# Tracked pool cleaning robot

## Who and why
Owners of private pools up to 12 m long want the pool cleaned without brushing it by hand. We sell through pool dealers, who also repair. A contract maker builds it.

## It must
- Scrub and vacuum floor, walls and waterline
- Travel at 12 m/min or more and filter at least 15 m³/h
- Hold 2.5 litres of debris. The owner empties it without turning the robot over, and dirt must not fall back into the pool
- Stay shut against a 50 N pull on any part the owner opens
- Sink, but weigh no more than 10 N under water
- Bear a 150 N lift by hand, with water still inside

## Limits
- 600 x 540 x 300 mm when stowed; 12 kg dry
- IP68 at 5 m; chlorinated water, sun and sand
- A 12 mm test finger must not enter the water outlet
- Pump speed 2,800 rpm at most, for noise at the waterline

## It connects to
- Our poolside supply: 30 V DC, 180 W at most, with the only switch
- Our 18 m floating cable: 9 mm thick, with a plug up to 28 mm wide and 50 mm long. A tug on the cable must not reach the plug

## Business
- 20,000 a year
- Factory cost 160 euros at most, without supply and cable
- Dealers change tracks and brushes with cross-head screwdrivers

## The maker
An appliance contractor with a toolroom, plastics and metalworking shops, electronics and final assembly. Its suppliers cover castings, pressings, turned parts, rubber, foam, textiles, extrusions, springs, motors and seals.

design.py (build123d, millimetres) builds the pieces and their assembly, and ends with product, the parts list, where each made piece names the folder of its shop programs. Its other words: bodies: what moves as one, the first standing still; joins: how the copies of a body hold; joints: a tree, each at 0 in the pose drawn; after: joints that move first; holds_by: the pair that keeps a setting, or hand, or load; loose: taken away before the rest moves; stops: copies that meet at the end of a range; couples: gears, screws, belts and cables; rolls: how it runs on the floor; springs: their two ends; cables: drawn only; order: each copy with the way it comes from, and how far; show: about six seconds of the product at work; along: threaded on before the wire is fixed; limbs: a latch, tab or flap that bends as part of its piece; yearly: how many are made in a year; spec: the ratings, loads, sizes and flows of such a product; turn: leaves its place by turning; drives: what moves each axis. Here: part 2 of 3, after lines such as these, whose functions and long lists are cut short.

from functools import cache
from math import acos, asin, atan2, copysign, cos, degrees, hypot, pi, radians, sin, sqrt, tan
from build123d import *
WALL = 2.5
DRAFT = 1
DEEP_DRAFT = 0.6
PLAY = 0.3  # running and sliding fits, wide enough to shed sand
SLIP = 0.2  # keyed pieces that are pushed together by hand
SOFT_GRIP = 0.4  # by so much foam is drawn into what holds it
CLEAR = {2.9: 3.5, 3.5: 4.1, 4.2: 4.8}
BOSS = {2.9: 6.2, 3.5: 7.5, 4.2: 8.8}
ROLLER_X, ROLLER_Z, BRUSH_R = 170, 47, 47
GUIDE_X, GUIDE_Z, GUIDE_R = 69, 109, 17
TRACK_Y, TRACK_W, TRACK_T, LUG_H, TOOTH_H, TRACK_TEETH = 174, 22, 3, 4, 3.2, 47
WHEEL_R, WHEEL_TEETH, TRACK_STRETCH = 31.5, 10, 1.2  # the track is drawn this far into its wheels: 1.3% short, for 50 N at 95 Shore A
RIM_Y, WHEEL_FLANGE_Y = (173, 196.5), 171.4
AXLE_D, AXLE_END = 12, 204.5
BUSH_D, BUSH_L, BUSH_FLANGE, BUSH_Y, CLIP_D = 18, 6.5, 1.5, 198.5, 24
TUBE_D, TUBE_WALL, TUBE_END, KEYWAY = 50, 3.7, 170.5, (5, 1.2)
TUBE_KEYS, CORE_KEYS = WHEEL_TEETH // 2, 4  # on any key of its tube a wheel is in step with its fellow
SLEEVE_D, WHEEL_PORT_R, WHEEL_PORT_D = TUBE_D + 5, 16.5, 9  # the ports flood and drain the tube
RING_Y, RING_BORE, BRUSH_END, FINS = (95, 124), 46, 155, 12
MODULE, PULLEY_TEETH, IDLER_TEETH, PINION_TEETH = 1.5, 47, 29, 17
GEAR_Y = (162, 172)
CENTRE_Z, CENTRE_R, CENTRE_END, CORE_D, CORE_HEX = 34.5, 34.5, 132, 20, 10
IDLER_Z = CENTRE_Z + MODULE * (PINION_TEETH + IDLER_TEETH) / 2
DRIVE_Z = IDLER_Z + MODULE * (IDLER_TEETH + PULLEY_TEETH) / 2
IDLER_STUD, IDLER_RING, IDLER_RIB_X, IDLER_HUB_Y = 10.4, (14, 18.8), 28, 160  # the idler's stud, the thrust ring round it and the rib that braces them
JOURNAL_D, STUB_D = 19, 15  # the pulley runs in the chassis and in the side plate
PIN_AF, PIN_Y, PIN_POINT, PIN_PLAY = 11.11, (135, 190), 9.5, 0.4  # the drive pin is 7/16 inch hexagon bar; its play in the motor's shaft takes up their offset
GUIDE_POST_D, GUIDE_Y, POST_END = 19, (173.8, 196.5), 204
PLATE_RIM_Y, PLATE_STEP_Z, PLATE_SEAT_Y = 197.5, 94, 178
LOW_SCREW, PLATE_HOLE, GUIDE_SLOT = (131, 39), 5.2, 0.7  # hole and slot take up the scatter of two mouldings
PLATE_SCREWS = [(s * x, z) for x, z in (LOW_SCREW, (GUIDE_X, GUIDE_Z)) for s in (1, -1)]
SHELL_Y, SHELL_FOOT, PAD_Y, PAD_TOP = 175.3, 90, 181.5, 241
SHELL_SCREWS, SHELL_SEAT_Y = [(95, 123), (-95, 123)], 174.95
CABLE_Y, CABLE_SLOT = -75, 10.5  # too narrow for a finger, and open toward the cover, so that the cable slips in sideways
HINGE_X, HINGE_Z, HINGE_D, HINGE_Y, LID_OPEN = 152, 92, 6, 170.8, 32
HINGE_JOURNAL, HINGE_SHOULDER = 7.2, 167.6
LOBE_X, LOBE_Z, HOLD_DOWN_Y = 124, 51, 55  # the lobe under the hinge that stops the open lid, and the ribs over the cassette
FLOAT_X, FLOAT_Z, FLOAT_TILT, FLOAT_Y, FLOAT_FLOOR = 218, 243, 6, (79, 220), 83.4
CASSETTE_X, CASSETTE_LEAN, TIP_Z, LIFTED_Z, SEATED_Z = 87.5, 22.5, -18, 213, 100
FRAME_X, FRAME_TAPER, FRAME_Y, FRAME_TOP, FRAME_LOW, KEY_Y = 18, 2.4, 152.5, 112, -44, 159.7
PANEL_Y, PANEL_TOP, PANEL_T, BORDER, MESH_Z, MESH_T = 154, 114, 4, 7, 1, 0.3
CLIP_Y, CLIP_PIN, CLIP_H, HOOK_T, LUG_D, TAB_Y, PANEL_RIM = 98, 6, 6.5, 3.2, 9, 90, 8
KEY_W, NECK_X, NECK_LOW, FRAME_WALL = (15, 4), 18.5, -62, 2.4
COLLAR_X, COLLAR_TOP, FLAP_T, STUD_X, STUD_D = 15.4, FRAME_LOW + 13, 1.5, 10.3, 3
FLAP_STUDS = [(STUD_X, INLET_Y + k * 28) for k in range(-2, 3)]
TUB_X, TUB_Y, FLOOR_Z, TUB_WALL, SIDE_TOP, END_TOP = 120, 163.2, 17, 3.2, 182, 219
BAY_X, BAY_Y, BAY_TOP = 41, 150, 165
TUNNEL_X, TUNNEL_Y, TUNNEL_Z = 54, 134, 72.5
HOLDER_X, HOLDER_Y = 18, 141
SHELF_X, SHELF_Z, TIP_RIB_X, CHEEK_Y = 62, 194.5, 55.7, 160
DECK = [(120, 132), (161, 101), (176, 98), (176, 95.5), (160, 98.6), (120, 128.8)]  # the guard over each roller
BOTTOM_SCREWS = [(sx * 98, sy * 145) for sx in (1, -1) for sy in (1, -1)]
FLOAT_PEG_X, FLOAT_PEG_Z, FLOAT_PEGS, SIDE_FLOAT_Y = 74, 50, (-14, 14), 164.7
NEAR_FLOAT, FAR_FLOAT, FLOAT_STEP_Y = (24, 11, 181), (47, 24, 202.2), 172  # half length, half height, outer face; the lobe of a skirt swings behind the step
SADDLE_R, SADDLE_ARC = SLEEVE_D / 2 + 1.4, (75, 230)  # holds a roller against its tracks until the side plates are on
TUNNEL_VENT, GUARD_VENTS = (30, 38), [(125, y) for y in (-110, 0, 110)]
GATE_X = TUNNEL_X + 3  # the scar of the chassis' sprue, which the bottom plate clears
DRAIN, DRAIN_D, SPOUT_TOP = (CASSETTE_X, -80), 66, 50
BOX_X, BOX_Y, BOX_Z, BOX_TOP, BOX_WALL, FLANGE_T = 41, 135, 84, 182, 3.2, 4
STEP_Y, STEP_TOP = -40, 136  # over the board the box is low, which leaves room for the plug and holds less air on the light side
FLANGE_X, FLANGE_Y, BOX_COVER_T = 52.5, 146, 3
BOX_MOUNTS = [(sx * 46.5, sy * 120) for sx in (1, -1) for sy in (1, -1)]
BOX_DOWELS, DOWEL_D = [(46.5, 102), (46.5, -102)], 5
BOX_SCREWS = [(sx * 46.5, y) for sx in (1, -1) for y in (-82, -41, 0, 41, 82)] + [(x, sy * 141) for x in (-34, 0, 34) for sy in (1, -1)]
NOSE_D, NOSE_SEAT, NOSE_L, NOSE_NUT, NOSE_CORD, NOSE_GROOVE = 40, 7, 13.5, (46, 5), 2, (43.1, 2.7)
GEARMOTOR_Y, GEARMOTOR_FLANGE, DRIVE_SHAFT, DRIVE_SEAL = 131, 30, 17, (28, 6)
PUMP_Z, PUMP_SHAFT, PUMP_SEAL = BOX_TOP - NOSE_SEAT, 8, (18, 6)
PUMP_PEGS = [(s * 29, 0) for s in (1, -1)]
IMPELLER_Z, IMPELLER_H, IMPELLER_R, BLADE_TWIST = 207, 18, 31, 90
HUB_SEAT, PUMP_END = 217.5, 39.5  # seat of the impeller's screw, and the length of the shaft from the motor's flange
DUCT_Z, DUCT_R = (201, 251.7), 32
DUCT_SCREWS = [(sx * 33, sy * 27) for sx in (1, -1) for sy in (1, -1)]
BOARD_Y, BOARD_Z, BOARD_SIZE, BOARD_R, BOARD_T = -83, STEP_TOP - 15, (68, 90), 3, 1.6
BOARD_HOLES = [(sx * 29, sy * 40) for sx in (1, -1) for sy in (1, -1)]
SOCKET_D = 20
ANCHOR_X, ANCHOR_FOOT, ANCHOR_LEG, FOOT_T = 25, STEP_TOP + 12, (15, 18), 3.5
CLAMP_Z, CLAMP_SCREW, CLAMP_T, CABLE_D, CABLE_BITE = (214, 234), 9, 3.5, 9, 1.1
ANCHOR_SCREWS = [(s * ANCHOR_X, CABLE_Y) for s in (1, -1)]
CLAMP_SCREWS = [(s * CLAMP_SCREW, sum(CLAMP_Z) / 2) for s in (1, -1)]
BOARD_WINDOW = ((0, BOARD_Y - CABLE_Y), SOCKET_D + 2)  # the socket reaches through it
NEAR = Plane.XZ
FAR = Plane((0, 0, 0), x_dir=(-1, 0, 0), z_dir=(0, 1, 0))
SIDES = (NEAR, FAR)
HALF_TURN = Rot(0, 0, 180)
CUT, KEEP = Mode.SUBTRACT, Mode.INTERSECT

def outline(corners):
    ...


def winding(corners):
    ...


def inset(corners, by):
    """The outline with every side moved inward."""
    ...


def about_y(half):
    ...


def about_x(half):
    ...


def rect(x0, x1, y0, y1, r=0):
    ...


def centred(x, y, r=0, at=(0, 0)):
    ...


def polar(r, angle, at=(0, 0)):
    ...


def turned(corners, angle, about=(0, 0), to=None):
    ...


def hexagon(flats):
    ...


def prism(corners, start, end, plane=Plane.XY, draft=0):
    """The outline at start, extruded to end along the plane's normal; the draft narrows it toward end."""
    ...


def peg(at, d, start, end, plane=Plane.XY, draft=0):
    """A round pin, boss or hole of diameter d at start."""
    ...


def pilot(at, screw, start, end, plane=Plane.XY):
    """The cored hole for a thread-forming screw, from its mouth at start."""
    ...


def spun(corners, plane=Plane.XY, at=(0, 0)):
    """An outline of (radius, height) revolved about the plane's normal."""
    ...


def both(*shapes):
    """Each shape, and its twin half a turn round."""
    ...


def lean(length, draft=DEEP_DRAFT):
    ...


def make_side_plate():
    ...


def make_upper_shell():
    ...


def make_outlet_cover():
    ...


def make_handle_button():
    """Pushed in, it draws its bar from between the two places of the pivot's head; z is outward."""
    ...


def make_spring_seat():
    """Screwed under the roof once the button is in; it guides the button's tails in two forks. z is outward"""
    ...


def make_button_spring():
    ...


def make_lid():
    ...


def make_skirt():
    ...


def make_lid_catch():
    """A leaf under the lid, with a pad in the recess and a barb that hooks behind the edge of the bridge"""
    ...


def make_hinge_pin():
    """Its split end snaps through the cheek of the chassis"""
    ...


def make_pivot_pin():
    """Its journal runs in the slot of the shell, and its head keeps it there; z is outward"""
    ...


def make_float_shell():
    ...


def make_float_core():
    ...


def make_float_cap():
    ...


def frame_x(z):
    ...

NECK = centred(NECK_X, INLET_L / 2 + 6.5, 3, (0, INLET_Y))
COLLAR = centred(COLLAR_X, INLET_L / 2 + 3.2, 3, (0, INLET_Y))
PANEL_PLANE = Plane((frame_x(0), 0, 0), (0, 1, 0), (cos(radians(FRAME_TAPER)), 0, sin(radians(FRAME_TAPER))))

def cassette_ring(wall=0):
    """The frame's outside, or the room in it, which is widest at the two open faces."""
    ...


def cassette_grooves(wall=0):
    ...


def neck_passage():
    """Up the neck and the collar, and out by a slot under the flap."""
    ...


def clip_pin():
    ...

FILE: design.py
def make_cassette_frame():
    wall = FRAME_WALL
    with BuildPart() as frame:
        add(cassette_ring())
        add(cassette_ring(wall).cut(*cassette_grooves(wall)), mode=CUT)
        add(cassette_grooves(), mode=CUT)
        # Grip tab with two pockets, and a split pin for each clip
        add(prism(about_y([(7, FRAME_TOP - 1), (6.5, FRAME_TOP + 19, 1.5)]), -30, 30, NEAR) & prism(about_y([(19.5, FRAME_TOP - 1), (17, FRAME_TOP + 19, 2)]), -10, 10, Plane.YZ))
        add([prism(centred(4.6, 6.8, 1, (0, s * 8.2)), FRAME_TOP + 23, FRAME_TOP, draft=DRAFT) for s in (1, -1)], mode=CUT)
        for s in (1, -1):
            add(Pos(0, s * CLIP_Y) * Rot(0, 0, 90) * clip_pin())
        # On each end a latch block, an oblong boss and a key: wide at one end, narrow at the other
        for side, key in zip((FAR, NEAR), KEY_W):
            add(prism(rect(-9, 9, 48, 77, 3), FRAME_Y - 1, KEY_Y - 0.5, side, 3))
            add([prism(rect(-6.4, 6.4, 50.6, 64, 1), KEY_Y, FRAME_Y, side, 3), prism(rect(-6.4, 6.4, 66, 74.4, 1), KEY_Y, FRAME_Y, side, 3)], mode=CUT)
            boss = centred(KEY_W[0], 7, 6.9, (0, 22))
            add(prism(boss, FRAME_Y - 1, KEY_Y, side, DRAFT) - prism(inset(boss, wall), KEY_Y + 1, FRAME_Y, side, DRAFT))
            top = -18 if key > 10 else 10
            foot = about_y([(key, top, 1), (key, NECK_LOW + 7), (key * 0.9 - 1.6, NECK_LOW, 0.8)])
            back = prism(centred(30, FRAME_Y - wall), FRAME_LOW, NECK_LOW - 1, draft=-DRAFT) + prism(centred(30, FRAME_Y - 1), FRAME_LOW, FRAME_TOP)
            # Each key leads in at its foot; the narrow one is a pair of blades, sloped at the top
            blade = side.location * prism([(NECK_LOW, 140), (NECK_LOW, KEY_Y - 4), (NECK_LOW + 7, KEY_Y), *([(top, KEY_Y)] if key > 10 else [(top - 12, KEY_Y), (top, FRAME_Y)]), (top, 140)], -20, 20, Plane.YZ)
            pocket = prism(inset(foot, 2.3) if key > 10 else rect(2.3 - key, key - 2.3, NECK_LOW + 4.5, top + 1), KEY_Y + 1, FRAME_Y + 0.4, side, DRAFT)
            add((prism(foot, FRAME_Y - wall, KEY_Y, side, DEEP_DRAFT) & blade) - [back, pocket])
        # Inlet neck, collar and the studs of the flap, and the ears for the tabs of the panels
        add([prism(NECK, FRAME_LOW + 1, NECK_LOW, draft=DEEP_DRAFT), prism(COLLAR, FRAME_LOW + 1, COLLAR_TOP)])
        add(neck_passage(), mode=CUT)
        neck, r = COLLAR_TOP + FLAP_T, STUD_D / 2
        add([spun([(0, COLLAR_TOP), (r, COLLAR_TOP), (r, neck), (r + 0.8, neck), (r + 0.8, neck + 0.5), (r - 0.6, neck + 2.4), (0, neck + 2.4)], at=at) for at in FLAP_STUDS])
        for sx, sy in ((1, 1), (1, -1), (-1, 1), (-1, -1)):
            x = frame_x(FRAME_LOW)
            add(prism(rect(sx * (x - 2.5), sx * (x + 4.6), sy * TAB_Y - 11, sy * TAB_Y + 11), FRAME_LOW, FRAME_LOW - WALL))
            add(prism(rect(sx * (x + 0.2), sx * (x + 3), sy * TAB_Y - 8.3, sy * TAB_Y + 8.3), FRAME_LOW + 1, FRAME_LOW - 4), mode=CUT)
            # Two ramps under each ear guide the cassette and its panels into the well
            ramp = [(sx * (x + dx), FRAME_LOW - WALL - dz) for dx, dz in ((-2.5, 0), (4.6, 0), (-1.5, 11), (-2.3, 11))]
            add([prism(ramp, y - 0.8, y + 0.8, NEAR) for y in (sy * TAB_Y - 10, sy * TAB_Y + 10)])
    return frame.part


def panel_window(more=0):
    return inset(rect(-PANEL_Y, PANEL_Y, FRAME_LOW, PANEL_TOP, 2), BORDER - more)


def make_filter_mesh():
    with BuildPart() as mesh:
        add(prism(panel_window(4.5), MESH_Z, MESH_Z + MESH_T))
    return mesh.part


def make_filter_panel():
    """Lying on the face that seals on the frame: x along it, y up."""
    middle, wide, high = (0, (FRAME_LOW + PANEL_TOP) / 2), PANEL_Y - BORDER / 2, (PANEL_TOP - FRAME_LOW - BORDER) / 2
    slant = degrees(atan2(high, wide))
    with BuildPart() as panel:
        add(prism(rect(-PANEL_Y, PANEL_Y, FRAME_LOW, PANEL_TOP, 2), 0, PANEL_T, draft=DRAFT))
        add(prism(panel_window(), 0, PANEL_T, draft=-DRAFT), mode=CUT)
        # A rim that enters the frame: it stiffens the border, and stays closed when a full filter bows it
        rim = inset(rect(-FRAME_Y, FRAME_Y, FRAME_LOW, FRAME_TOP, 3.6), FRAME_WALL + SLIP)
        add(prism(rim, 0, -PANEL_RIM, draft=3) - prism(inset(rim, 2.2), 0, -PANEL_RIM, draft=-DRAFT))
        for angle, reach in ((0, wide), (90, high), (slant, hypot(wide, high)), (-slant, hypot(wide, high))):
            add(prism(turned(centred(reach, 2), angle, to=middle), MESH_Z + MESH_T, PANEL_T - 0.2, draft=3))
        add([prism(centred(1.2, 1.4, 0.6, (x, PANEL_TOP)), 0, PANEL_T, draft=DRAFT) for x in (3.5 - PANEL_Y, 0, PANEL_Y - 3.5)])
        for s in (1, -1):
            lug = (s * CLIP_Y, PANEL_T / 2)
            add(peg(lug, LUG_D, -PANEL_TOP + 1.5, -PANEL_TOP - 7, NEAR))
            add(prism(centred(2.4, 1.9, 0.8, (s * CLIP_Y, PANEL_TOP + 3)), -3, PANEL_T + 0.4, draft=2), mode=CUT)
            add(prism(rect(s * TAB_Y - 8, s * TAB_Y + 8, FRAME_LOW - 5, FRAME_LOW + 1, 1), 0.4, 2.6))
        add(make_filter_mesh(), mode=CUT)
    return panel.part


def make_panel_clip():
    """An S of two hooks that turns on its pin; the nose of each hook springs 0.5 over the lug of a panel."""
    r = LUG_D / 2 + 0.1
    reach = frame_x(PANEL_TOP + 3) + PANEL_T / 2 + r
    hook = [(3, -3.5), (11, -r, 10), (reach, -r, r - 0.1), (reach, 1.4, r - 0.4), (reach - 1, 2.9, 0.5), (reach + 1.2, 6.6, 0.8), (reach + 4.2, 5.6, 0.8), (reach + HOOK_T, 2),
            (reach + HOOK_T, -r - HOOK_T, r + HOOK_T - 0.2), (11, -r - HOOK_T - 0.4, 12), (2, -5.5)]
    with BuildPart() as clip:
        add(peg((0, 0), 12.4, 0, CLIP_H, draft=DRAFT))
        add(both(prism(hook, 0, CLIP_H, draft=DEEP_DRAFT)))
        add(peg((0, 0), CLIP_PIN + SLIP, CLIP_H, 0, draft=-DEEP_DRAFT), mode=CUT)
    return clip.part


# Track: its pitch line runs round these wheels (x, z, radius); a negative radius lies outside the loop
PITCH_R, BACK_R = WHEEL_R + TRACK_T / 2 - TRACK_STRETCH, TRACK_STRETCH - GUIDE_R - LUG_H - TRACK_T / 2
TRACK_WHEELS = [(0, DRIVE_Z, PITCH_R), (-GUIDE_X, GUIDE_Z, BACK_R), (-ROLLER_X, ROLLER_Z, PITCH_R), (ROLLER_X, ROLLER_Z, PITCH_R), (GUIDE_X, GUIDE_Z, BACK_R)]


def track_runs():
    """For each wheel: the heading on arrival, the turn round it, and the straight that follows."""
    pairs = list(zip(TRACK_WHEELS, TRACK_WHEELS[1:] + TRACK_WHEELS[:1]))
    straights = [sqrt((b[0] - a[0]) ** 2 + (b[1] - a[1]) ** 2 - (b[2] - a[2]) ** 2) for a, b in pairs]
    headings = [degrees(atan2(b[1] - a[1], b[0] - a[0]) - atan2(b[2] - a[2], run)) for (a, b), run in zip(pairs, straights)]
    return [(wheel, headings[k - 1], (headings[k] - headings[k - 1]) % (360 if wheel[2] > 0 else -360), straights[k]) for k, wheel in enumerate(TRACK_WHEELS)]


def track_loop(out):
    rims = [[polar(r + out, heading - 90 + turn * k / 2, (x, z)) for k in range(3)] for (x, z, r), heading, turn, _ in track_runs()]
    return Face(Wire([edge for rim, following in zip(rims, rims[1:] + rims[:1]) for edge in (Edge.make_three_point_arc(*rim), Edge.make_line(rim[2], following[0]))]))


def track_teeth():
    """Place and heading of each tooth, from the top of the pulley on."""
    runs = track_runs()
    length = sum(radians(turn) * wheel[2] + run for wheel, _, turn, run in runs)
    teeth = []
    for k in range(TRACK_TEETH):
        s = (k * length / TRACK_TEETH + radians(runs[0][2]) * PITCH_R / 2) % length
        for (x, z, r), heading, turn, run in runs:
            arc = radians(turn) * r
            if s <= arc + run:
                way = heading + turn * min(s / arc, 1)
                teeth.append((polar(max(s - arc, 0), way, polar(r, way - 90, (x, z))), way))
                break
            s -= arc + run
    return teeth


ROLLER_PHASE = min((way - 90 + 180) % 360 - 180 for at, way in track_teeth() if at[0] > ROLLER_X + PITCH_R * 0.94)


def make_track():
    half = TRACK_T / 2
    tooth = about_y([(2, half + TOOTH_H, 0.8), (3.1, half - 1), (4.6, -half + 1), (3.6, -half - LUG_H + 0.15, 1)])
    with BuildPart() as track:
        with BuildSketch(Plane.XY.offset(TRACK_Y)):
            add(track_loop(half))
            add(track_loop(-half), mode=CUT)
            add([outline(turned(tooth, way, to=at)[::winding(tooth)]) for at, way in track_teeth()])
        extrude(amount=TRACK_W, dir=(0, 0, 1))
    return track.part


# Wheels and gears: z is the distance from the robot's middle plane
def toothed_rim(first):
    """The grooved rim that a track runs on, with its ribs to the hub; the first groove lies at that angle."""
    groove = about_x([(WHEEL_R + 1, 4.6), (WHEEL_R - TOOTH_H - 0.4, 2.9)])
    angles = [first + 360 * k / WHEEL_TEETH for k in range(WHEEL_TEETH)]
    outside = peg((0, 0), 2 * WHEEL_R + 0.1, *RIM_Y, draft=DEEP_DRAFT).cut(*[prism(turned(groove, a), *RIM_Y, draft=-DEEP_DRAFT) for a in angles])
    ribs = [prism(turned(rect(0, WHEEL_R - TOOTH_H - 0.5, -0.8, 0.8), a), RIM_Y[1] + 1, RIM_Y[0], draft=-DEEP_DRAFT) for a in angles[::2]]
    room = peg((0, 0), 2 * WHEEL_R - 4.2, *RIM_Y[::-1], draft=DEEP_DRAFT).cut(*[prism(turned(inset(groove, -1.8), a), *RIM_Y[::-1], draft=-DEEP_DRAFT) for a in angles], *ribs)
    return outside - room


def gear(teeth, wide, narrow):
    """Involute teeth of 20 degrees, with backlash for mouldings, drafted from one face to the other; one tooth points along y."""
    pitch = MODULE * teeth / 2
    base, root, tip = pitch * cos(radians(20)), pitch - 1.25 * MODULE, pitch + MODULE
    involute = lambda r: degrees(tan(a := acos(min(base / r, 1))) - a)
    half = lambda r: degrees((pi * MODULE / 2 - 0.1) / (2 * pitch)) + involute(pitch) - involute(r)
    radii, edges = (max(base, root), pitch, tip), []
    for k in range(teeth):
        a = 90 + 360 * k / teeth
        up, down = ([polar(r, a + s * half(r)) for r in radii] for s in (-1, 1))
        feet = [polar(root, a - half(root)), polar(root, a + half(root))]
        edges += [Edge.make_line(feet[0], up[0])] if base > root else []
        edges += [Edge.make_three_point_arc(*up), Edge.make_line(up[2], down[2]), Edge.make_three_point_arc(*down[::-1])]
        edges += [Edge.make_line(down[0], feet[1])] if base > root else []
        edges.append(Edge.make_line(feet[1], polar(root, a + 360 / teeth - half(root))))
    return Pos(0, 0, wide) * Rot(0, 180 * (narrow < wide), 0) * Solid.extrude_taper(Face(Wire(edges)), (0, 0, abs(narrow - wide)), 0.55)


def root_d(teeth):
    return MODULE * (teeth - 2.5)


def keyways(d, start, end, more=0, draft=0):
    """The keys that reach into the grooves of a tube of diameter d."""
    count = TUBE_KEYS if d == TUBE_D else CORE_KEYS
    return [prism(turned(rect(d / 2 - KEYWAY[1] - more, d / 2 + 1, -KEYWAY[0] / 2 - more, KEYWAY[0] / 2 + more), 360 * k / count), start, end, draft=draft) for k in range(count)]


def pulley_body():
    """Flange, rim and both journals."""
    web, r, stub, start = RIM_Y[0] - WALL, JOURNAL_D / 2, STUB_D / 2, BAY_Y - 1
    with BuildPart() as pulley:
        add([peg((0, 0), root_d(PULLEY_TEETH) - 0.4, web, RIM_Y[0]), toothed_rim(90)])
        add(spun([(0, start), (r - 0.8, start), (r - lean(21), start + 0.6), (r, web), (r + 0.1, web), (r - 0.2, RIM_Y[1]), (stub, RIM_Y[1]), (stub - lean(7.4), AXLE_END - 0.6), (stub - 0.7, AXLE_END), (0, AXLE_END)]))
        add(peg((0, 0), STUB_D - 4, AXLE_END, PIN_Y[1] + 3, draft=DEEP_DRAFT), mode=CUT)
    return pulley.part


def make_pulley():
    with BuildPart() as pulley:
        add(pulley_body())
        add(peg((0, 0), JOURNAL_D - 4.6, BAY_Y - 1, PIN_Y[1], draft=DEEP_DRAFT), mode=CUT)
    return pulley.part


def make_drive_pulley():
    """Moulded round the drive pin, with the gear of the centre brush."""
    with BuildPart() as pulley:
        add(gear(PULLEY_TEETH, *GEAR_Y[::-1]))
        add(peg((0, 0), root_d(PULLEY_TEETH) - 4.4, GEAR_Y[0], RIM_Y[0] - WALL, draft=DRAFT), mode=CUT)
        add(pulley_body())
        add(make_drive_pin(), mode=CUT)
    return pulley.part


def make_drive_pin():
    (start, end), r = PIN_Y, PIN_POINT / 2
    with BuildPart() as pin:
        add(prism(hexagon(PIN_AF), start, end))
        add(spun([(0, start), (r, start), (r + 2, start + 2), (r + 2, end - 2), (r, end), (0, end)]), mode=KEEP)
    return pin.part


def make_idler_gear():
    with BuildPart() as idler:
        add(gear(IDLER_TEETH, *GEAR_Y[::-1]))
        add(peg((0, 0), root_d(IDLER_TEETH) - 4.4, GEAR_Y[0], GEAR_Y[1] - WALL, draft=DRAFT), mode=CUT)
        add(peg((0, 0), 18.4, IDLER_HUB_Y, GEAR_Y[1] - 1, draft=-DRAFT))
        add(peg((0, 0), 14, GEAR_Y[1], 159, draft=DEEP_DRAFT), mode=CUT)
    return idler.part


def make_idler_bushing():
    low, top, bore = IDLER_HUB_Y - PLAY, GEAR_Y[1] + PLAY, (IDLER_STUD + SLIP) / 2
    with BuildPart() as bushing:
        add(spun([(bore + 0.2, low), (6.4, low), (7 - PLAY / 2 - lean(12), low + 0.6), (7 - PLAY / 2, top), (9.5, top), (9.5, top + 2.2), (CLEAR[4.2] / 2, top + 2.2), (CLEAR[4.2] / 2, top), (bore, top)]))
    return bushing.part


def make_guide_wheel():
    low, high, mid, bore = *GUIDE_Y, sum(GUIDE_Y) / 2, GUIDE_POST_D / 2 + 0.08
    with BuildPart() as wheel:
        add(spun([(bore + 0.12, low), (GUIDE_R - 0.12, low), (GUIDE_R, mid), (GUIDE_R - 0.12, high), (bore + 0.12, high), (bore, mid)]))
        add([spun([(bore + 2, end), (GUIDE_R - 2, end), (GUIDE_R - 2.2, floor), (bore + 2.2, floor)]) for end, floor in ((low, mid - 1.2), (high, mid + 1.2))], mode=CUT)
    return wheel.part


def make_roller_wheel():
    """Keyed to the tube, and kept on it by the bush in the side plate."""
    web, r = RIM_Y[0] - WALL, AXLE_D / 2
    with BuildPart() as wheel:
        add([peg((0, 0), 2 * WHEEL_R + 4, WHEEL_FLANGE_Y, RIM_Y[0]), peg((0, 0), SLEEVE_D, BRUSH_END + 0.5, WHEEL_FLANGE_Y, draft=-DRAFT)])
        add(peg((0, 0), TUBE_D + SLIP, web, BRUSH_END, draft=-DEEP_DRAFT).cut(*keyways(TUBE_D, web, BRUSH_END + 1.5, -SLIP / 2, DEEP_DRAFT)), mode=CUT)
        add(toothed_rim(0))
        add(spun([(0, web), (9.2, web), (8.9, RIM_Y[1] + 0.2), (r, RIM_Y[1] + 0.2), (r - lean(7.2), AXLE_END - 0.6), (r - 0.7, AXLE_END), (0, AXLE_END)]))
        add(spun([(0, web), (6.7, web), (6.4, RIM_Y[1] - WALL), (3.2, RIM_Y[1] - WALL), (3.1, AXLE_END - WALL), (0, AXLE_END - WALL)]), mode=CUT)
        add([peg(polar(WHEEL_PORT_R, 360 * (k + 0.5) / TUBE_KEYS), WHEEL_PORT_D, web, RIM_Y[0]) for k in range(TUBE_KEYS)], mode=CUT)
    return wheel.part


def make_bush():
    bore, r = (AXLE_D + PLAY) / 2, BUSH_D / 2
    with BuildPart() as bush:
        add(spun([(bore + 0.5, -BUSH_FLANGE), (CLIP_D / 2, -BUSH_FLANGE), (CLIP_D / 2, 0), (r, 0), (r - lean(6), BUSH_L - 0.5), (r - 0.6, BUSH_L), (bore, BUSH_L), (bore + lean(7.6), 0.4 - BUSH_FLANGE)]))
    return bush.part


def make_roller_tube():
    with BuildPart() as tube:
        add(peg((0, 0), TUBE_D, -TUBE_END, TUBE_END))
        add([peg((0, 0), TUBE_D - 2 * TUBE_WALL, -TUBE_END, TUBE_END), *keyways(TUBE_D, -TUBE_END, TUBE_END)], mode=CUT)
    return tube.part


def brush(bore, radius, rows, length, teeth, ribbed):
    """A soft sleeve with rows of slit fins."""
    root, pitch = bore / 2 + 3.2, length / teeth
    tip = sqrt(radius ** 2 - 0.9 ** 2)
    with BuildPart() as row:
        for k in range(teeth):
            add(prism(about_x([(root - 1, 1.4), (tip, 0.9)]), k * pitch + 0.7, (k + 1) * pitch - 0.7))
            if ribbed:
                add(prism(about_x([(root - 1, 4.2), (root + 5, 4.2), (tip - 4, 0.5)]), (k + 0.5) * pitch - 0.7, (k + 0.5) * pitch + 0.7))
    with BuildPart() as sleeve:
        add(peg((0, 0), 2 * root, 0, length))
        with PolarLocations(0, rows, 45):
            add(row.part)
        add(peg((0, 0), bore, 0, length).cut(*keyways(bore, 0, length, -0.1)), mode=CUT)
    return sleeve.part


def make_roller_brush():
    return brush(TUBE_D, BRUSH_R, FINS, RING_Y[0], 4, True)


def make_end_brush():
    return brush(TUBE_D, BRUSH_R, FINS, BRUSH_END - RING_Y[1], 2, True)


def make_centre_brush():
    return brush(CORE_D, CENTRE_R, 8, CENTRE_END, 8, False)


def make_climbing_ring():
    """Open-celled, and stretched 8% over its tube."""
    with BuildPart() as ring:
        add(peg((0, 0), 2 * BRUSH_R, *RING_Y) - peg((0, 0), RING_BORE, *RING_Y))
    return ring.part


def make_brush_core():
    with BuildPart() as core:
        add(peg((0, 0), CORE_D, -CENTRE_END, CENTRE_END))
        add([prism(hexagon(CORE_HEX + SLIP), -CENTRE_END, CENTRE_END), *keyways(CORE_D, -CENTRE_END, CENTRE_END)], mode=CUT)
    return core.part


def brush_spigot():
    """The hexagon that plugs into the core of the centre brush."""
    start = CENTRE_END - 14
    return prism(hexagon(CORE_HEX), CENTRE_END, start, draft=DEEP_DRAFT) & spun([(0, start), (4.4, start), (6, start + 1.6), (6, CENTRE_END), (0, CENTRE_END)])


def make_brush_journal():
    end = BAY_Y - TUB_WALL - 1  # the wall of the chassis keeps it in the core
    with BuildPart() as journal:
        add([brush_spigot(), peg((0, 0), AXLE_D, CENTRE_END, end, draft=DEEP_DRAFT)])
        add(peg((0, 0), 6.2, end, CENTRE_END - 11.5, draft=DEEP_DRAFT), mode=CUT)
    return journal.part


def make_brush_pinion():
    with BuildPart() as pinion:
        add(gear(PINION_TEETH, *GEAR_Y))
        add([brush_spigot(), peg((0, 0), AXLE_D - 0.25, CENTRE_END, GEAR_Y[0], draft=-DEEP_DRAFT)])
        add([peg((0, 0), root_d(PINION_TEETH) - 4.4, GEAR_Y[1], GEAR_Y[0] + WALL, draft=DRAFT), peg((0, 0), 7, GEAR_Y[1], CENTRE_END - 11.5, draft=DEEP_DRAFT)], mode=CUT)
    return pinion.part


def make_brush_holder():
    """The cap under a bush of the centre brush, about the brush's axis"""
    low, high = TUNNEL_Y + 0.4 - HOLDER_Y, 5
    with BuildPart() as holder:
        add(peg((0, 0), BUSH_D + 2 * WALL, 10, -10, NEAR) & prism(rect(-20, 20, low, high), 0, -20, draft=DRAFT))
        add(prism(rect(-HOLDER_X - 5, HOLDER_X + 5, low, high, 3), 0, -3, draft=DRAFT))
        add([peg((0, 0), BUSH_D, -20, 20, NEAR)] + [peg((s * HOLDER_X, 0), CLEAR[3.5], 0, -3) for s in (1, -1)], mode=CUT)
    return holder.part


def make_side_float(length, height, end):
    with BuildPart() as block:
        add([prism(centred(length, height, 8), FLOAT_STEP_Y, end, draft=2), prism(centred(min(length, 31), height, 8), FLOAT_STEP_Y, SIDE_FLOAT_Y, draft=2)])
        add([peg((x, 0), 10.5 - 2 * SOFT_GRIP, SIDE_FLOAT_Y, end, draft=DEEP_DRAFT) for x in FLOAT_PEGS], mode=CUT)
    return block.part


# Chassis
def tub(wall=0):
    return prism(inset(centred(TUB_X, TUB_Y, 8), wall), FLOOR_Z + wall, 250, draft=-0.55)


def tub_hollows(wall=0):
    """The tunnel of the centre brush with a saddle at each end, the gear bay in each side wall, and the slot that vents the tunnel into it, seen from outside."""
    tunnel = prism(inset(centred(TUNNEL_X, TUNNEL_Y + 0.4, 4), -wall), 10, TUNNEL_Z + wall, draft=DEEP_DRAFT)
    step = prism(inset(rect(-HOLDER_X - 8, HOLDER_X + 8, 120, BAY_Y - TUB_WALL, 2), -wall), 10, CENTRE_Z + wall, draft=DRAFT)
    saddle = peg((0, CENTRE_Z), BUSH_D + 2 * wall, 120, BAY_Y - TUB_WALL - 0.5 + wall * 0.9, FAR) & prism(centred(20, 200), CENTRE_Z - 1, 60)
    bay = prism(inset(about_y([(BAY_X + 3, 180), (BAY_X, BAY_Y, 3)]), -wall), 10, BAY_TOP + wall, draft=DEEP_DRAFT) & prism(centred(90, BAY_TOP + 2 * wall - 0.6), BAY_Y - 9, 181, FAR, -DRAFT)
    vent = prism(inset(rect(*TUNNEL_VENT, 120, BAY_Y + 2), -wall), 10, TUNNEL_Z + wall, draft=DEEP_DRAFT)
    return [tunnel, *both(step, saddle, bay, vent)]


def above_rim(less=0):
    """All above the rim: the side walls are low but rise under the bridge, the end walls rise under the lids."""
    rim = about_y([(122, END_TOP), (143, SIDE_TOP), (200, SIDE_TOP), (200, 300)])
    return prism([(y, z - less) for y, z in rim], -200, 200, Plane.YZ) - prism(about_y([(SHELF_X + 1, SIDE_TOP - 8), (SHELF_X, SHELF_Z)]), -210, 210, NEAR)


def lid_stop():
    """A T that the lobe of the open skirt bears on, 44 from the hinge."""
    face, z = LOBE_X - 0.35, LOBE_Z + 7.5
    return turned([(face + x, z + y) for x, y in about_x([(0.1, 4.5), (-2.3, 4.5), (-2.3, 1.2), (-19, 1.2)])], -LID_OPEN, (HINGE_X, HINGE_Z))


def cheek_room():
    return prism(centred(210, CHEEK_Y - 1.2), 20, 141, draft=DEEP_DRAFT)


def idler_stud():
    """The stud of the idler: four webs tie it to its thrust ring, and a rib braces the ring against the thrust of the teeth."""
    at, (bore, outside), face = (0, IDLER_Z), IDLER_RING, IDLER_HUB_Y - PLAY
    top = face - PLAY
    slope = about_y([(IDLER_RIB_X, BAY_Y - 1), (IDLER_RIB_X, BAY_Y + 1.5), (12, top)])
    with BuildPart() as stud:
        add(peg(at, outside, face, BAY_Y, FAR, -DRAFT))
        add(prism(centred(IDLER_RIB_X, 1.1, at=at), top, BAY_Y, FAR, -DRAFT) & prism(slope, IDLER_Z - 5, IDLER_Z + 5))
        add(peg(at, bore, face, BAY_Y + 0.7, FAR, DRAFT), mode=CUT)
        add([prism(turned(centred(bore / 2 + 1, 1.2, at=at), angle, at), top, BAY_Y, FAR, -DRAFT) for angle in (45, -45)])
        add(peg(at, IDLER_STUD, GEAR_Y[1] + PLAY, BAY_Y, FAR, -DEEP_DRAFT))
    return stud.part

def make_chassis():
    wall_y, cheek_y = TUB_Y - 1, CHEEK_Y
    roller, (top, low) = (ROLLER_X, ROLLER_Z), SADDLE_ARC
    cheek = [(TUB_X - 2, 24), (polar(SADDLE_R, low, roller)[0] - 3, 22, 2), polar(SADDLE_R - 1, low, roller), polar(SADDLE_R - 1, top, roller), (*polar(SADDLE_R + 7, top, roller), 3), (HINGE_X + 9, HINGE_Z + 9.2), (TUB_X - 1, 133)]
    with BuildPart() as outside:
        add(tub())
        add(tub_hollows(), mode=CUT)
        add(both(prism(DECK, -cheek_y, cheek_y, NEAR)))
        for side in SIDES:
            for s in (1, -1):
                flip = lambda corners: [(s * c[0], *c[1:]) for c in corners]
                add((prism(flip(cheek), 150, 170, side) - peg((s * ROLLER_X, ROLLER_Z), 2 * SADDLE_R, 150, 170, side)) & (prism(centred(200, cheek_y + 1.4), 20, 140) - cheek_room()))
                add([peg((s * HINGE_X, HINGE_Z), 11, cheek_y, HINGE_SHOULDER, side, DRAFT), prism(flip(lid_stop()), wall_y, HINGE_Y, side, DEEP_DRAFT)])
                add(peg((s * LOW_SCREW[0], LOW_SCREW[1]), BOSS[4.2], PLATE_SEAT_Y, cheek_y, side, -DEEP_DRAFT))
                guide, r = (s * GUIDE_X, GUIDE_Z), GUIDE_POST_D / 2
                add(spun([(7.1, wall_y), (r + 1.5, wall_y), (r + 1.35, GUIDE_Y[0] - PLAY), (r + 0.05, GUIDE_Y[0] - PLAY), (r - 0.3, POST_END - 1), (r - 0.9, POST_END), (7.55, POST_END)], side, guide))
                add(peg(guide, BOSS[4.2], PLATE_SEAT_Y, wall_y, side, -DEEP_DRAFT))
                add([peg(at, 10, 192, wall_y, side, -DEEP_DRAFT) - peg(at, 6.6, 193, TUB_Y + 0.4, side, DEEP_DRAFT) for at in [(s * FLOAT_PEG_X + x, FLOAT_PEG_Z) for x in FLOAT_PEGS]])
            add([peg(at, BOSS[3.5], SHELL_Y - WALL - 0.4, wall_y, side, -DEEP_DRAFT) for at in SHELL_SCREWS])
            add(prism(rect(-SHELF_X - 5, SHELF_X + 5, SHELF_Z - WALL, SHELF_Z + 5), TUB_Y, 171.3, side, DRAFT))  # shelf that closes the pump's room against the shell
            add(peg((0, DRIVE_Z), JOURNAL_D + 5, RIM_Y[0] - WALL - PLAY, BAY_Y, side, -DEEP_DRAFT))
        add(peg((0, CENTRE_Z), AXLE_D + 5, GEAR_Y[0] - PLAY, BAY_Y, FAR, -DRAFT))  # the bearing close behind the pinion
        add(idler_stud())
    with BuildPart() as room:
        add(tub(TUB_WALL))
        add(tub_hollows(TUB_WALL), mode=CUT)
        add([peg(at, 9.6, BOX_Z - BOX_COVER_T, TUNNEL_Z, draft=-DRAFT) for at in BOX_MOUNTS + BOX_DOWELS], mode=CUT)
        add([peg(at, BOSS[3.5], FLOOR_Z + 14, FLOOR_Z, draft=-DRAFT) for at in BOTTOM_SCREWS], mode=CUT)
        add([peg((sx * HOLDER_X, sy * HOLDER_Y), BOSS[3.5], CENTRE_Z + 14, CENTRE_Z, draft=-DRAFT) for sx in (1, -1) for sy in (1, -1)], mode=CUT)
        # Ribs that guide the bosses of the cassettes, and a narrow pair for the narrow key
        ribs = [(KEY_W[0], way, 160) for way in (1, -1)] + [(KEY_W[1], -1, SEATED_Z)]
        for half, way, top in ribs:
            x = half + PLAY + 0.6 + lean(top - FLOOR_Z, 0.55)
            add(both(*[prism(centred(0.6, 6, at=(CASSETTE_X + s * x, way * (FRAME_Y + 8))), top, FLOOR_Z, draft=-0.55) for s in (1, -1)]), mode=CUT)
        # The foot of a lifted cassette bears on this rib when it is tipped against the end wall
        add(both(prism(centred(0.6, 3, at=(TIP_RIB_X, KEY_Y - 0.5)), SIDE_TOP + 1, FLOOR_Z, draft=-0.55)), mode=CUT)
    with BuildPart() as chassis:
        add(outside.part)
        add([room.part, above_rim()], mode=CUT)
        add(both(prism(rect(TUNNEL_X + 6, TUB_X - 6, -136, 136, 5), FLOOR_Z - 1, FLOOR_Z + 4)), mode=CUT)
        # The rim is chamfered where the keys of the cassettes pass it
        add([side.location * prism([(SIDE_TOP - 5, TUB_Y - 2.2), (SIDE_TOP + 1, TUB_Y + 0.9), (SIDE_TOP + 1, TUB_Y - 2.2)], x - 21, x + 21, Plane.YZ) for side in SIDES for x in (CASSETTE_X, -CASSETTE_X)], mode=CUT)
        add([peg(at, CLEAR[4.2], TUNNEL_Z - 1, BOX_Z) for at in BOX_MOUNTS] + [pilot(at, 3.5, FLOOR_Z, FLOOR_Z + 12.5) for at in BOTTOM_SCREWS], mode=CUT)
        # A hole and a slot for the dowels of the motor unit, and vents in the guards
        add([prism(centred(DOWEL_D / 2 + 0.05, DOWEL_D / 2 + long, DOWEL_D / 2, at), TUNNEL_Z + WALL, BOX_Z, draft=-DEEP_DRAFT) for at, long in zip(BOX_DOWELS, (0.05, 0.6))], mode=CUT)
        add(both(*[peg(at, 6, 140, 118, draft=-DRAFT) for at in GUARD_VENTS]), mode=CUT)
        add([pilot((sx * HOLDER_X, sy * HOLDER_Y), 3.5, CENTRE_Z, CENTRE_Z + 12) for sx in (1, -1) for sy in (1, -1)], mode=CUT)
        for side in SIDES:
            add([pilot(at, 4.2, PLATE_SEAT_Y, TUB_Y + 0.5, side) for at in PLATE_SCREWS] + [pilot(at, 3.5, 175, 158, side) for at in SHELL_SCREWS], mode=CUT)
            add([peg((s * HINGE_X, HINGE_Z), HINGE_D + SLIP, cheek_y - 3, HINGE_Y, side, -DEEP_DRAFT) for s in (1, -1)] + [peg((0, DRIVE_Z), JOURNAL_D + PLAY, RIM_Y[0] - WALL, 145, side, DEEP_DRAFT)], mode=CUT)
        add([pilot((0, IDLER_Z), 4.2, 175, BAY_Y + 3, FAR), spun([(0, 146), (AXLE_D / 2 + 0.18, 146), (AXLE_D / 2 + 0.34, GEAR_Y[0] - 0.9), (AXLE_D / 2 + 0.85, GEAR_Y[0] - PLAY), (0, GEAR_Y[0] - PLAY)], FAR, (0, CENTRE_Z))], mode=CUT)
    return chassis.part


def chimney(wall=0):
    """An inlet, with a shoulder all round for the neck of the cassette."""
    steps = [(COLLAR, SPOUT_TOP + wall), (NECK, SEATED_Z + NECK_LOW)]
    spout, shoulder = (prism(inset(corners, wall), top - wall, FLOOR_Z - WALL - wall + (wall == 0), draft=-DEEP_DRAFT) for corners, top in steps)
    return Pos(CASSETTE_X, 0) * (spout + shoulder)


def make_bottom_plate():
    low = FLOOR_Z - WALL
    with BuildPart() as plate:
        add(prism(centred(TUB_X, TUB_Y, 8), low, FLOOR_Z))
        add(prism(centred(CENTRE_R + 4, BAY_Y - 1, 4), low, FLOOR_Z), mode=CUT)
        window = inset(rect(TUNNEL_X + 6, TUB_X - 6, -136, 136, 5), PLAY)
        add(both(prism(window, FLOOR_Z, FLOOR_Z + 6, draft=DRAFT) - prism(inset(window, 1.7), FLOOR_Z, FLOOR_Z + 6, draft=-DRAFT)))
        add(both(chimney()))
        add(both(chimney(2.2)), mode=CUT)
        add(both(peg(DRAIN, 5, low, FLOOR_Z), *[peg(polar(15.5, 60 * k + 30, DRAIN), 12.5, low, FLOOR_Z) for k in range(6)]), mode=CUT)
        add([peg(at, CLEAR[3.5], low, FLOOR_Z) for at in BOTTOM_SCREWS] + both(peg((GATE_X, 0), 6.4, FLOOR_Z, FLOOR_Z - 0.8)), mode=CUT)
        add([peg(at, 10, low, FLOOR_Z) for at in BOX_MOUNTS], mode=CUT)  # for the driver, at the screws of the motor unit
    return plate.part


def make_inlet_flap():
    with BuildPart() as flap:
        add(prism(inset(COLLAR, 0.2), 0, FLAP_T))
        add([peg(at, STUD_D, 0, FLAP_T) for at in FLAP_STUDS], mode=CUT)
    return flap.part


def make_drain_flap():
    with BuildPart() as flap:
        add(spun([(0, -2.6), (6, -2.4), (DRAIN_D / 2, -1.2), (DRAIN_D / 2, 0), (2.5, 0), (2.5, WALL), (3.2, WALL), (3.2, WALL + 0.6), (1.4, WALL + 5), (0, WALL + 5)]))
    return flap.part


# Motor unit
def box_body(wall=0):
    low, high = (prism(inset(rect(-BOX_X, BOX_X, start, BOX_Y, 9), wall), BOX_Z, top - wall, draft=DEEP_DRAFT) for start, top in ((-BOX_Y, STEP_TOP), (STEP_Y, BOX_TOP)))
    return low + high


def gasket_ring(half, start, end):
    line = centred(BOX_X + 0.2, BOX_Y + 0.2, 9)
    return prism(inset(line, -half), start, end) - prism(inset(line, half), start, end)


def nose_bore():
    """The bore that centres a motor's nose, and the groove of its O-ring under the nut; z runs from the motor's flange."""
    r, groove, floor = NOSE_D / 2 + 0.05, NOSE_GROOVE[0] / 2, NOSE_SEAT - NOSE_GROOVE[1]
    return spun([(0, -1), (r, -1), (r + lean(floor), floor), (groove, floor), (groove + lean(2), NOSE_SEAT - 0.4), (groove + 0.25, NOSE_SEAT), (0, NOSE_SEAT)])


def make_motor_box():
    roof, low_roof, end, boss, flange = BOX_TOP - BOX_WALL, STEP_TOP - BOX_WALL, BOX_Y - 2, NOSE_D + 10, BOX_Z + FLANGE_T
    middle = [at for at in BOX_SCREWS if at[0] == 0]
    with BuildPart() as room:
        add(box_body(BOX_WALL))
        add([peg((0, 0), boss, PUMP_Z, BOX_TOP, draft=-DRAFT), *[peg(at, 3.8, PUMP_Z - 4, BOX_TOP, draft=-DRAFT) for at in PUMP_PEGS]], mode=CUT)
        add([peg((x, BOARD_Y + y), BOSS[2.9], BOARD_Z, STEP_TOP, draft=-DRAFT) for x, y in BOARD_HOLES], mode=CUT)
        # The gearmotor's square flange bears on two rails, under two ribs that take its torque
        for s in (1, -1):
            add(prism(rect(s * 20.5, s * 26, GEARMOTOR_Y, BOX_Y), DRIVE_Z - GEARMOTOR_FLANGE, BOX_TOP), mode=CUT)
            add(prism(rect(s * 22.2, s * 24.4, GEARMOTOR_Y - 7, BOX_Y), DRIVE_Z + GEARMOTOR_FLANGE + 0.15, BOX_TOP, draft=-DEEP_DRAFT), mode=CUT)
    with BuildPart() as box:
        add([box_body(), prism(centred(FLANGE_X, FLANGE_Y, 10), BOX_Z, flange, draft=DRAFT)])
        add([peg(at, BOSS[3.5], BOX_Z + 14, BOX_Z + 1, draft=-DRAFT) for at in BOX_SCREWS if at not in middle] + [peg(at, BOSS[4.2], BOX_Z + 18, BOX_Z + 1, draft=-DRAFT) for at in BOX_MOUNTS])
        add([prism(rect(-3.7, 3.7, y * 0.94, y * 1.027, 3), BOX_Z + 7.5, BOX_Z + 1, draft=-DRAFT) for _, y in middle])
        add([prism(centred(BOX_X + 0.9, 0.7, at=(0, y)), (STEP_TOP if y < STEP_Y else BOX_TOP) - 8, BOX_Z + 1, draft=-DEEP_DRAFT) for y in (-102, -61, -20, 20, 61, 102)])
        add([spun([(0, BOX_Z - 8), (DOWEL_D / 2 - 0.8, BOX_Z - 8), (DOWEL_D / 2 - 0.04, BOX_Z - 7), (DOWEL_D / 2 + 0.02, BOX_Z), (0, BOX_Z)], at=at) for at in BOX_DOWELS])
        add([peg(at, BOSS[3.5], DUCT_Z[0], roof, draft=-DRAFT) for at in DUCT_SCREWS] + [peg(at, BOSS[3.5], ANCHOR_FOOT, low_roof, draft=-DRAFT) for at in ANCHOR_SCREWS])
        add(peg((0, DRIVE_Z), boss, GEARMOTOR_Y + NOSE_SEAT, end, FAR, -DRAFT))
        add([room.part, gasket_ring(1.7, BOX_Z, BOX_Z + 2)], mode=CUT)
        add([pilot(at, 3.5, BOX_Z, BOX_Z + 12) for at in BOX_SCREWS] + [pilot(at, 4.2, BOX_Z, BOX_Z + 16) for at in BOX_MOUNTS], mode=CUT)
        add([pilot(at, 3.5, DUCT_Z[0], BOX_TOP + 0.5) for at in DUCT_SCREWS] + [pilot(at, 3.5, ANCHOR_FOOT, STEP_TOP + 0.5) for at in ANCHOR_SCREWS], mode=CUT)
        add([pilot((x, BOARD_Y + y), 2.9, BOARD_Z, BOARD_Z + 10) for x, y in BOARD_HOLES], mode=CUT)
        add([*[place * nose_bore() for place in MOTORS], peg((0, CABLE_Y), SOCKET_D + 0.3, STEP_TOP, low_roof - 1, draft=-DRAFT)], mode=CUT)
    return box.part


def cable_way(teeth):
    """The groove for the cable, flared at both ends, with ridges at these heights that bite into its jacket."""
    (low, top), r = CLAMP_Z, CABLE_D / 2
    ridges = [(r - bite, low + z + dz) for z in teeth for bite, dz in ((0, -1.3), (CABLE_BITE, -0.4), (CABLE_BITE, 0.4), (0, 1.3))]
    return spun([(0, low - 1), (r + 1.4, low - 1), (r, low + 1.5), *ridges, (r, top - 2), (r + 1.4, top + 1), (0, top + 1)], at=(0, CABLE_Y))


def make_cable_anchor():
    """A portal over the plug, screwed to the motor box; its ridges lie between those of the clamp."""
    (low, top), (inner, outer), foot, face = CLAMP_Z, ANCHOR_LEG, ANCHOR_FOOT + FOOT_T, -CABLE_Y
    leg = [(inner, ANCHOR_FOOT), (ANCHOR_X + 5, ANCHOR_FOOT), (ANCHOR_X + 5, foot), (outer, foot, 2.5)]
    with BuildPart() as anchor:
        add(prism(about_y([(outer, top, 4), *leg[::-1], (inner, low, 2)]), face, face - 7, NEAR, DEEP_DRAFT))
        add([prism([(s * c[0], *c[1:]) for c in (*leg, (outer, low - 2), (inner, low - 2))], face, face + 5, NEAR, DEEP_DRAFT) for s in (1, -1)])
        add([prism(rect(s * 7, s * inner, low + 2.4, top - 2.4, 1), face - 7, face - 3, NEAR, DRAFT) for s in (1, -1)], mode=CUT)
        add([peg(at, BOSS[3.5], face - 11, face - 2, NEAR, -DRAFT) for at in CLAMP_SCREWS])
        add([cable_way((4, 10, 16)), *[pilot(at, 3.5, face, face - 11, NEAR) for at in CLAMP_SCREWS]], mode=CUT)
        add([prism(rect(x - CLEAR[3.5] / 2, x + CLEAR[3.5] / 2, y - 9, y + CLEAR[3.5] / 2, 2), ANCHOR_FOOT - 1, foot + 1) for x, y in ANCHOR_SCREWS], mode=CUT)
    return anchor.part


def make_cable_clamp():
    """Drawn down on the anchor, it pinches the floating cable and bends it into a wave."""
    face = -CABLE_Y
    with BuildPart() as clamp:
        add(prism(rect(-CLAMP_SCREW - 5, CLAMP_SCREW + 5, *CLAMP_Z, 3), face, face + CLAMP_T, NEAR, DRAFT))
        add(prism(rect(-5.3, 5.3, CLAMP_Z[0] + 0.2, CLAMP_Z[1] - 0.2), face, face + 7.3, NEAR, DRAFT))
        add([cable_way((7, 13)), *[peg(at, CLEAR[3.5], face, face + CLAMP_T, NEAR) for at in CLAMP_SCREWS]], mode=CUT)
    return clamp.part


def make_box_cover():
    rim = inset(centred(BOX_X, BOX_Y, 9), BOX_WALL + PLAY)
    with BuildPart() as cover:
        add(prism(centred(FLANGE_X, FLANGE_Y, 10), BOX_Z - BOX_COVER_T, BOX_Z))
        add(prism(rim, BOX_Z, BOX_Z + 4, draft=3) - prism(inset(rim, 2), BOX_Z, BOX_Z + 4, draft=-DRAFT))
        add([prism(centred(BOX_X - BOX_WALL - 1.5, 0.9, at=(0, y)), BOX_Z, BOX_Z + 3.5, draft=DRAFT) for y in (-100, -60, -20, 20, 55, 110)])
        add([peg(at, CLEAR[3.5], 70, BOX_Z) for at in BOX_SCREWS] + [peg(at, CLEAR[4.2], 70, BOX_Z) for at in BOX_MOUNTS] + [peg(at, DOWEL_D + 0.5, 70, BOX_Z) for at in BOX_DOWELS], mode=CUT)
    return cover.part


def make_box_gasket():
    with BuildPart() as gasket:
        add(gasket_ring(1.1, BOX_Z - 0.5, BOX_Z + 2))
    return gasket.part


def sector(start, width, inner, outer):
    arc = lambda r, steps: Edge.make_three_point_arc(*[polar(r, start + width * k / 2) for k in steps])
    return Face(Wire([Edge.make_line(polar(inner, start), polar(outer, start)), arc(outer, (0, 1, 2)), Edge.make_line(polar(outer, start + width), polar(inner, start + width)), arc(inner, (2, 1, 0))]))


def blade(k, start, width, inner, outer):
    """Within the plan of blade k: a sector that winds up round the impeller's axis as a left-handed screw."""
    lead, height = BLADE_TWIST / IMPELLER_H, IMPELLER_H + 8
    screw = Solid.extrude_linear_with_rotation(sector(start - 4 * lead, width, 3, IMPELLER_R + 12), (0, 0, 0), (0, 0, height), height * lead)
    return (Pos(0, 0, IMPELLER_Z - 4) * Rot(0, 0, 120 * k + 15) * (screw & Solid.extrude(sector(0, BLADE_TWIST, inner, outer), (0, 0, height)))).mirror(Plane.XZ)


def pump_flat(start, end, more=0, draft=0):
    """The end of the pump shaft: 6 across, with a flat."""
    return peg((0, 0), 6 + 2 * more, start, end, draft=draft) & prism(rect(-5, 2.3 + more, -5, 5), start, end, draft=draft)


def make_impeller():
    low, top = IMPELLER_Z - 2, IMPELLER_Z + IMPELLER_H + 2
    with BuildPart() as impeller:
        add([peg((0, 0), 12.6, low, top, draft=DEEP_DRAFT), *[blade(k, -7, 14, 5, IMPELLER_R) for k in range(3)]])
        add([peg((0, 0), 12.8, low, top, draft=-DEEP_DRAFT) & blade(k, 0, 125, 5.5, 9) for k in range(3)])  # under each blade the hub is drafted the other way
        add([pump_flat(HUB_SEAT - WALL, low, 0.05, -DEEP_DRAFT), peg((0, 0), 3.4, low, top), peg((0, 0), 6.6, top, HUB_SEAT, draft=DRAFT)], mode=CUT)
    return impeller.part


def make_duct():
    low, top = DUCT_Z
    with BuildPart() as duct:
        add(spun([(DUCT_R + 3, low), (DUCT_R + 6, low), (DUCT_R + 6, low + WALL), (DUCT_R + 2.8, low + WALL, 1.5), (DUCT_R + 2.2, top), (DUCT_R - 0.1, top), (DUCT_R + 0.4, low + 3, 5)]))
        add([prism(turned(rect(DUCT_R + 4, hypot(*at) + 5, -5, 5, 3), degrees(atan2(at[1], at[0]))), low, low + WALL) for at in DUCT_SCREWS])
        add([peg(at, CLEAR[3.5], low, low + WALL) for at in DUCT_SCREWS], mode=CUT)
    return duct.part


def make_control_board():
    with BuildPart() as board:
        with BuildSketch():
            RectangleRounded(*BOARD_SIZE, BOARD_R)
            with Locations(*BOARD_HOLES):
                Circle(1.6, mode=CUT)
            with Locations(BOARD_WINDOW[0]):
                Circle(BOARD_WINDOW[1] / 2, mode=CUT)
        extrude(amount=BOARD_T)
    return board.part


# Bought units, to their outside sizes
def nose(shaft, seal):
    """The threaded nose of a motor, with the seat of its shaft seal."""
    r, seat, floor = NOSE_D / 2, seal[0] / 2, NOSE_L - seal[1]
    return spun([(shaft / 2 + 0.03, 0), (r, 0), (r, NOSE_L - 1), (r - 1, NOSE_L), (seat + 0.5, NOSE_L), (seat - 0.08, NOSE_L - 0.8), (seat - 0.08, floor), (shaft / 2 + 0.03, floor)])


def make_gearmotor_case():
    """z runs along the shaft, from the face of the flange."""
    with BuildPart() as case:
        add([prism(centred(GEARMOTOR_FLANGE, GEARMOTOR_FLANGE, 5), 0, -8), nose(DRIVE_SHAFT, DRIVE_SEAL)])
        add(spun([(0, -7), (27, -7), (27, -30), (28.5, -30), (28.5, -80), (27.5, -80), (27.5, -90, 3), (12, -90), (12, -94), (0, -94)]))
        add(peg((0, 0), DRIVE_SHAFT + 0.06, 0, -22), mode=CUT)
    return case.part


def make_gearmotor_shaft():
    r, end = DRIVE_SHAFT / 2, NOSE_L + 1.5
    with BuildPart() as shaft:
        add(spun([(0, -22), (r, -22), (r, end - 1), (r - 0.6, end), (0, end)]))
        add([prism(hexagon(PIN_AF + PIN_PLAY), PIN_Y[0] - GEARMOTOR_Y - 0.3, end), peg((0, 0), PIN_AF + 3, end, end - 1.5, draft=45)], mode=CUT)
    return shaft.part


def make_pump_motor_case():
    """z runs along the shaft, from the face of the flange."""
    with BuildPart() as case:
        add([spun([(0, -80), (12, -80), (12, -76), (30, -76, 2), (30, -6), (33, -6), (33, 0), (0, 0)]), nose(PUMP_SHAFT, PUMP_SEAL)])
        add(prism(centred(35, 5.5, 1), -79, -68))  # brush holders
        add([peg(at, 4.2, 0, -5) for at in PUMP_PEGS], mode=CUT)
        add(spun([(0, -77), (4.03, -77), (4.03, -70), (19.5, -70), (19.5, -7), (4.03, -7), (4.03, 0), (0, 0)]), mode=CUT)
    return case.part


def make_pump_motor_rotor():
    shoulder = IMPELLER_Z - 2 - PUMP_Z
    with BuildPart() as rotor:
        add(spun([(0, -77), (4, -77), (4, -69), (9, -69), (9, -58), (16, -56), (16, -50), (19, -50), (19, -16), (16, -16), (15, -9), (4, -9), (4, shoulder - 0.5), (3.5, shoulder), (0, shoulder)]))
        add(pump_flat(shoulder, PUMP_END))
        add(peg((0, 0), 3, PUMP_END, PUMP_END - 10), mode=CUT)
    return rotor.part


def lip_seal(shaft, outside, width):
    r, rim = shaft / 2, outside / 2
    with BuildPart() as seal:
        add(spun([(r, 0), (rim, 0), (rim, width), (rim - 1.3, width), (rim - 1.3, 1.5), (r + 1.8, 1.5), (r + 1.8, width - 1), (r, width - 1.5)]))
    return seal.part


def make_socket():
    """Sealed panel socket for the floating cable, with its gasket; z = 0 is the low roof of the motor box."""
    with BuildPart() as socket:
        add(spun([(0, -24), (8, -24), (8, -11), (SOCKET_D / 2, -11), (SOCKET_D / 2, 0), (14, 0), (14, 3), (12, 3), (12, 20), (9, 20), (9, 6), (0, 6)]))
        add([peg((s * 4, 0), 2, 5, 15) for s in (1, -1)] + [prism(centred(1, 1, at=(0, -8.6)), 5, 19)])
    return socket.part


def make_lock_nut(d, flats, height):
    with BuildPart() as nut:
        add(prism(hexagon(flats), 0, height) - peg((0, 0), d, 0, height))
    return nut.part


def make_desiccant():
    with BuildPart() as sachet:
        add(prism(centred(28, 4, 3.5, (0, 4)), -22, 22, NEAR))
    return sachet.part


def make_o_ring(bore, cord):
    with BuildPart() as ring:
        Torus((bore + cord) / 2, cord / 2)
    return ring.part


def make_screw(d, length, head, height, point):
    """A pan head screw with a cross recess; the head bears on z = 0."""
    tip = (d * 0.1, point) if point > 1 else (d * 0.39, point)
    with BuildPart() as screw:
        add(spun([(0, -length), (tip[0], -length), (d / 2, tip[1] - length), (d / 2, 0), (head / 2, 0), (head / 2, height * 0.55), (head * 0.32, height), (0, height)]))
        add([prism(turned(centred(d * 0.5, d * 0.11), a), height, height * 0.4) for a in (0, 90)], mode=CUT)
    return screw.part


def make_tapping_screw(d, length):
    return make_screw(d, length, round(d * 1.9, 1), round(d * 0.83, 1), d * 0.8)


# Places. On a side, x runs to the right as seen from that side, and y is the distance from the middle plane.
def on(side, x=0, z=0, y=0, angle=0):
    return side.location * Pos(x, z, y) * Rot(0, 0, angle)


def upward(x, y, z):
    """The place of a screw that is driven from below."""
    return Pos(x, y, z) * Rot(180, 0, 0)


ENDS = (Location(), HALF_TURN)  # right, left
CORNERS = [(NEAR, 1), (FAR, -1), (NEAR, -1), (FAR, 1)]  # right near, right far, left near, left far
ROLLER_ENDS = [on(side, s * ROLLER_X, ROLLER_Z, angle=90 - s * (90 - ROLLER_PHASE)) for side, s in CORNERS]
BRUSH_ENDS = [on(side, 0, CENTRE_Z) for side in SIDES]
LIDS = [end * Pos(HINGE_X, 0, HINGE_Z) * Rot(0, LID_OPEN, 0) * Pos(-HINGE_X, 0, -HINGE_Z) for end in ENDS]
CASSETTES = [end * Pos(CASSETTE_X, 0, LIFTED_Z) * Rot(0, CASSETTE_LEAN, 0) * Pos(0, 0, -TIP_Z) for end in ENDS]
PANELS = [cassette * face * PANEL_PLANE.location for cassette in CASSETTES for face in ENDS]
CLIPS = [cassette * Pos(0, s * CLIP_Y, PANEL_TOP + 0.2) for cassette in CASSETTES for s in (1, -1)]
FLOATS = [on(side, s * FLOAT_X, FLOAT_Z, angle=90 - s * (90 - FLOAT_TILT)) for side, s in CORNERS[:2]]
MOTORS = [on(FAR, 0, DRIVE_Z, GEARMOTOR_Y), Pos(0, 0, PUMP_Z)]
HOLDERS = [end * Pos(0, HOLDER_Y, CENTRE_Z) for end in ENDS[::-1]]

if __name__ == "__main__":
    side_plate, track, roller_wheel, roller_tube, bush = make_side_plate(), make_track(), make_roller_wheel(), make_roller_tube(), make_bush()
    roller_brush, end_brush, centre_brush, climbing_ring = make_roller_brush(), make_end_brush(), make_centre_brush(), make_climbing_ring()
    guide_wheel, brush_holder = make_guide_wheel(), make_brush_holder()
    near_float, far_float = make_side_float(*NEAR_FLOAT), make_side_float(*FAR_FLOAT)
    lid, skirt, lid_catch, hinge_pin = make_lid(), make_skirt(), make_lid_catch(), make_hinge_pin()
    pivot_pin, button, spring, spring_seat = make_pivot_pin(), make_handle_button(), make_button_spring(), make_spring_seat()
    float_shell, float_core, float_cap = make_float_shell(), make_float_core(), make_float_cap()
    frame, panel, mesh, clip = make_cassette_frame(), make_filter_panel(), make_filter_mesh(), make_panel_clip()
    inlet_flap, drain_flap, o_ring, nose_nut = make_inlet_flap(), make_drain_flap(), make_o_ring(NOSE_D, NOSE_CORD), make_lock_nut(NOSE_D, *NOSE_NUT)
    small_screw, screw, side_screw, mount_screw = (make_tapping_screw(*size) for size in ((2.9, 9.5), (3.5, 13), (4.2, 16), (4.2, 25)))
    assembly = Compound(children=[
        Location() * make_chassis(),  # Chassis-1
        Location() * make_bottom_plate(),  # Bottom plate-1
        Location() * make_upper_shell(),  # Upper shell-1
        Location() * make_outlet_cover(),  # Outlet cover-1
        *[on(side) * side_plate for side in SIDES],  # Side plate
        *[place * Pos(0, 0, COLLAR_TOP) * inlet_flap for place in CASSETTES],  # Inlet flap
        *[end * Pos(*DRAIN, FLOOR_Z - WALL) * drain_flap for end in ENDS],  # Drain flap
        *[on(NEAR, s * FLOAT_PEG_X, FLOAT_PEG_Z) * near_float for s in (1, -1)],  # Side float
        *[on(FAR, s * FLOAT_PEG_X, FLOAT_PEG_Z) * far_float for s in (1, -1)],  # Drive side float
        Location() * make_motor_box(),  # Motor box-1
        Location() * make_box_cover(),  # Box cover-1
        Location() * make_box_gasket(),  # Box gasket-1
        Pos(0, 82, BOX_Z) * make_desiccant(),  # Desiccant-1
        MOTORS[0] * make_gearmotor_case(),  # Gearmotor-1
        MOTORS[0] * make_gearmotor_shaft(),  # Gearmotor shaft-1
        MOTORS[0] * Pos(0, 0, NOSE_L - DRIVE_SEAL[1]) * lip_seal(DRIVE_SHAFT, *DRIVE_SEAL),  # Drive seal-1
        MOTORS[1] * make_pump_motor_case(),  # Pump motor-1
        MOTORS[1] * make_pump_motor_rotor(),  # Pump rotor-1
        MOTORS[1] * Pos(0, 0, NOSE_L - PUMP_SEAL[1]) * lip_seal(PUMP_SHAFT, *PUMP_SEAL),  # Pump seal-1
        *[place * Pos(0, 0, NOSE_SEAT - NOSE_GROOVE[1] / 2) * o_ring for place in MOTORS],  # Nose O-ring
        *[place * Pos(0, 0, NOSE_SEAT) * nose_nut for place in MOTORS],  # Nose nut
        Location() * make_impeller(),  # Impeller-1
        Location() * make_duct(),  # Duct-1
        Pos(0, CABLE_Y, STEP_TOP) * make_socket(),  # Cable socket-1
        upward(0, CABLE_Y, STEP_TOP - BOX_WALL) * make_lock_nut(SOCKET_D, 26, 5),  # Socket nut-1
        Location() * make_cable_anchor(),  # Cable anchor-1
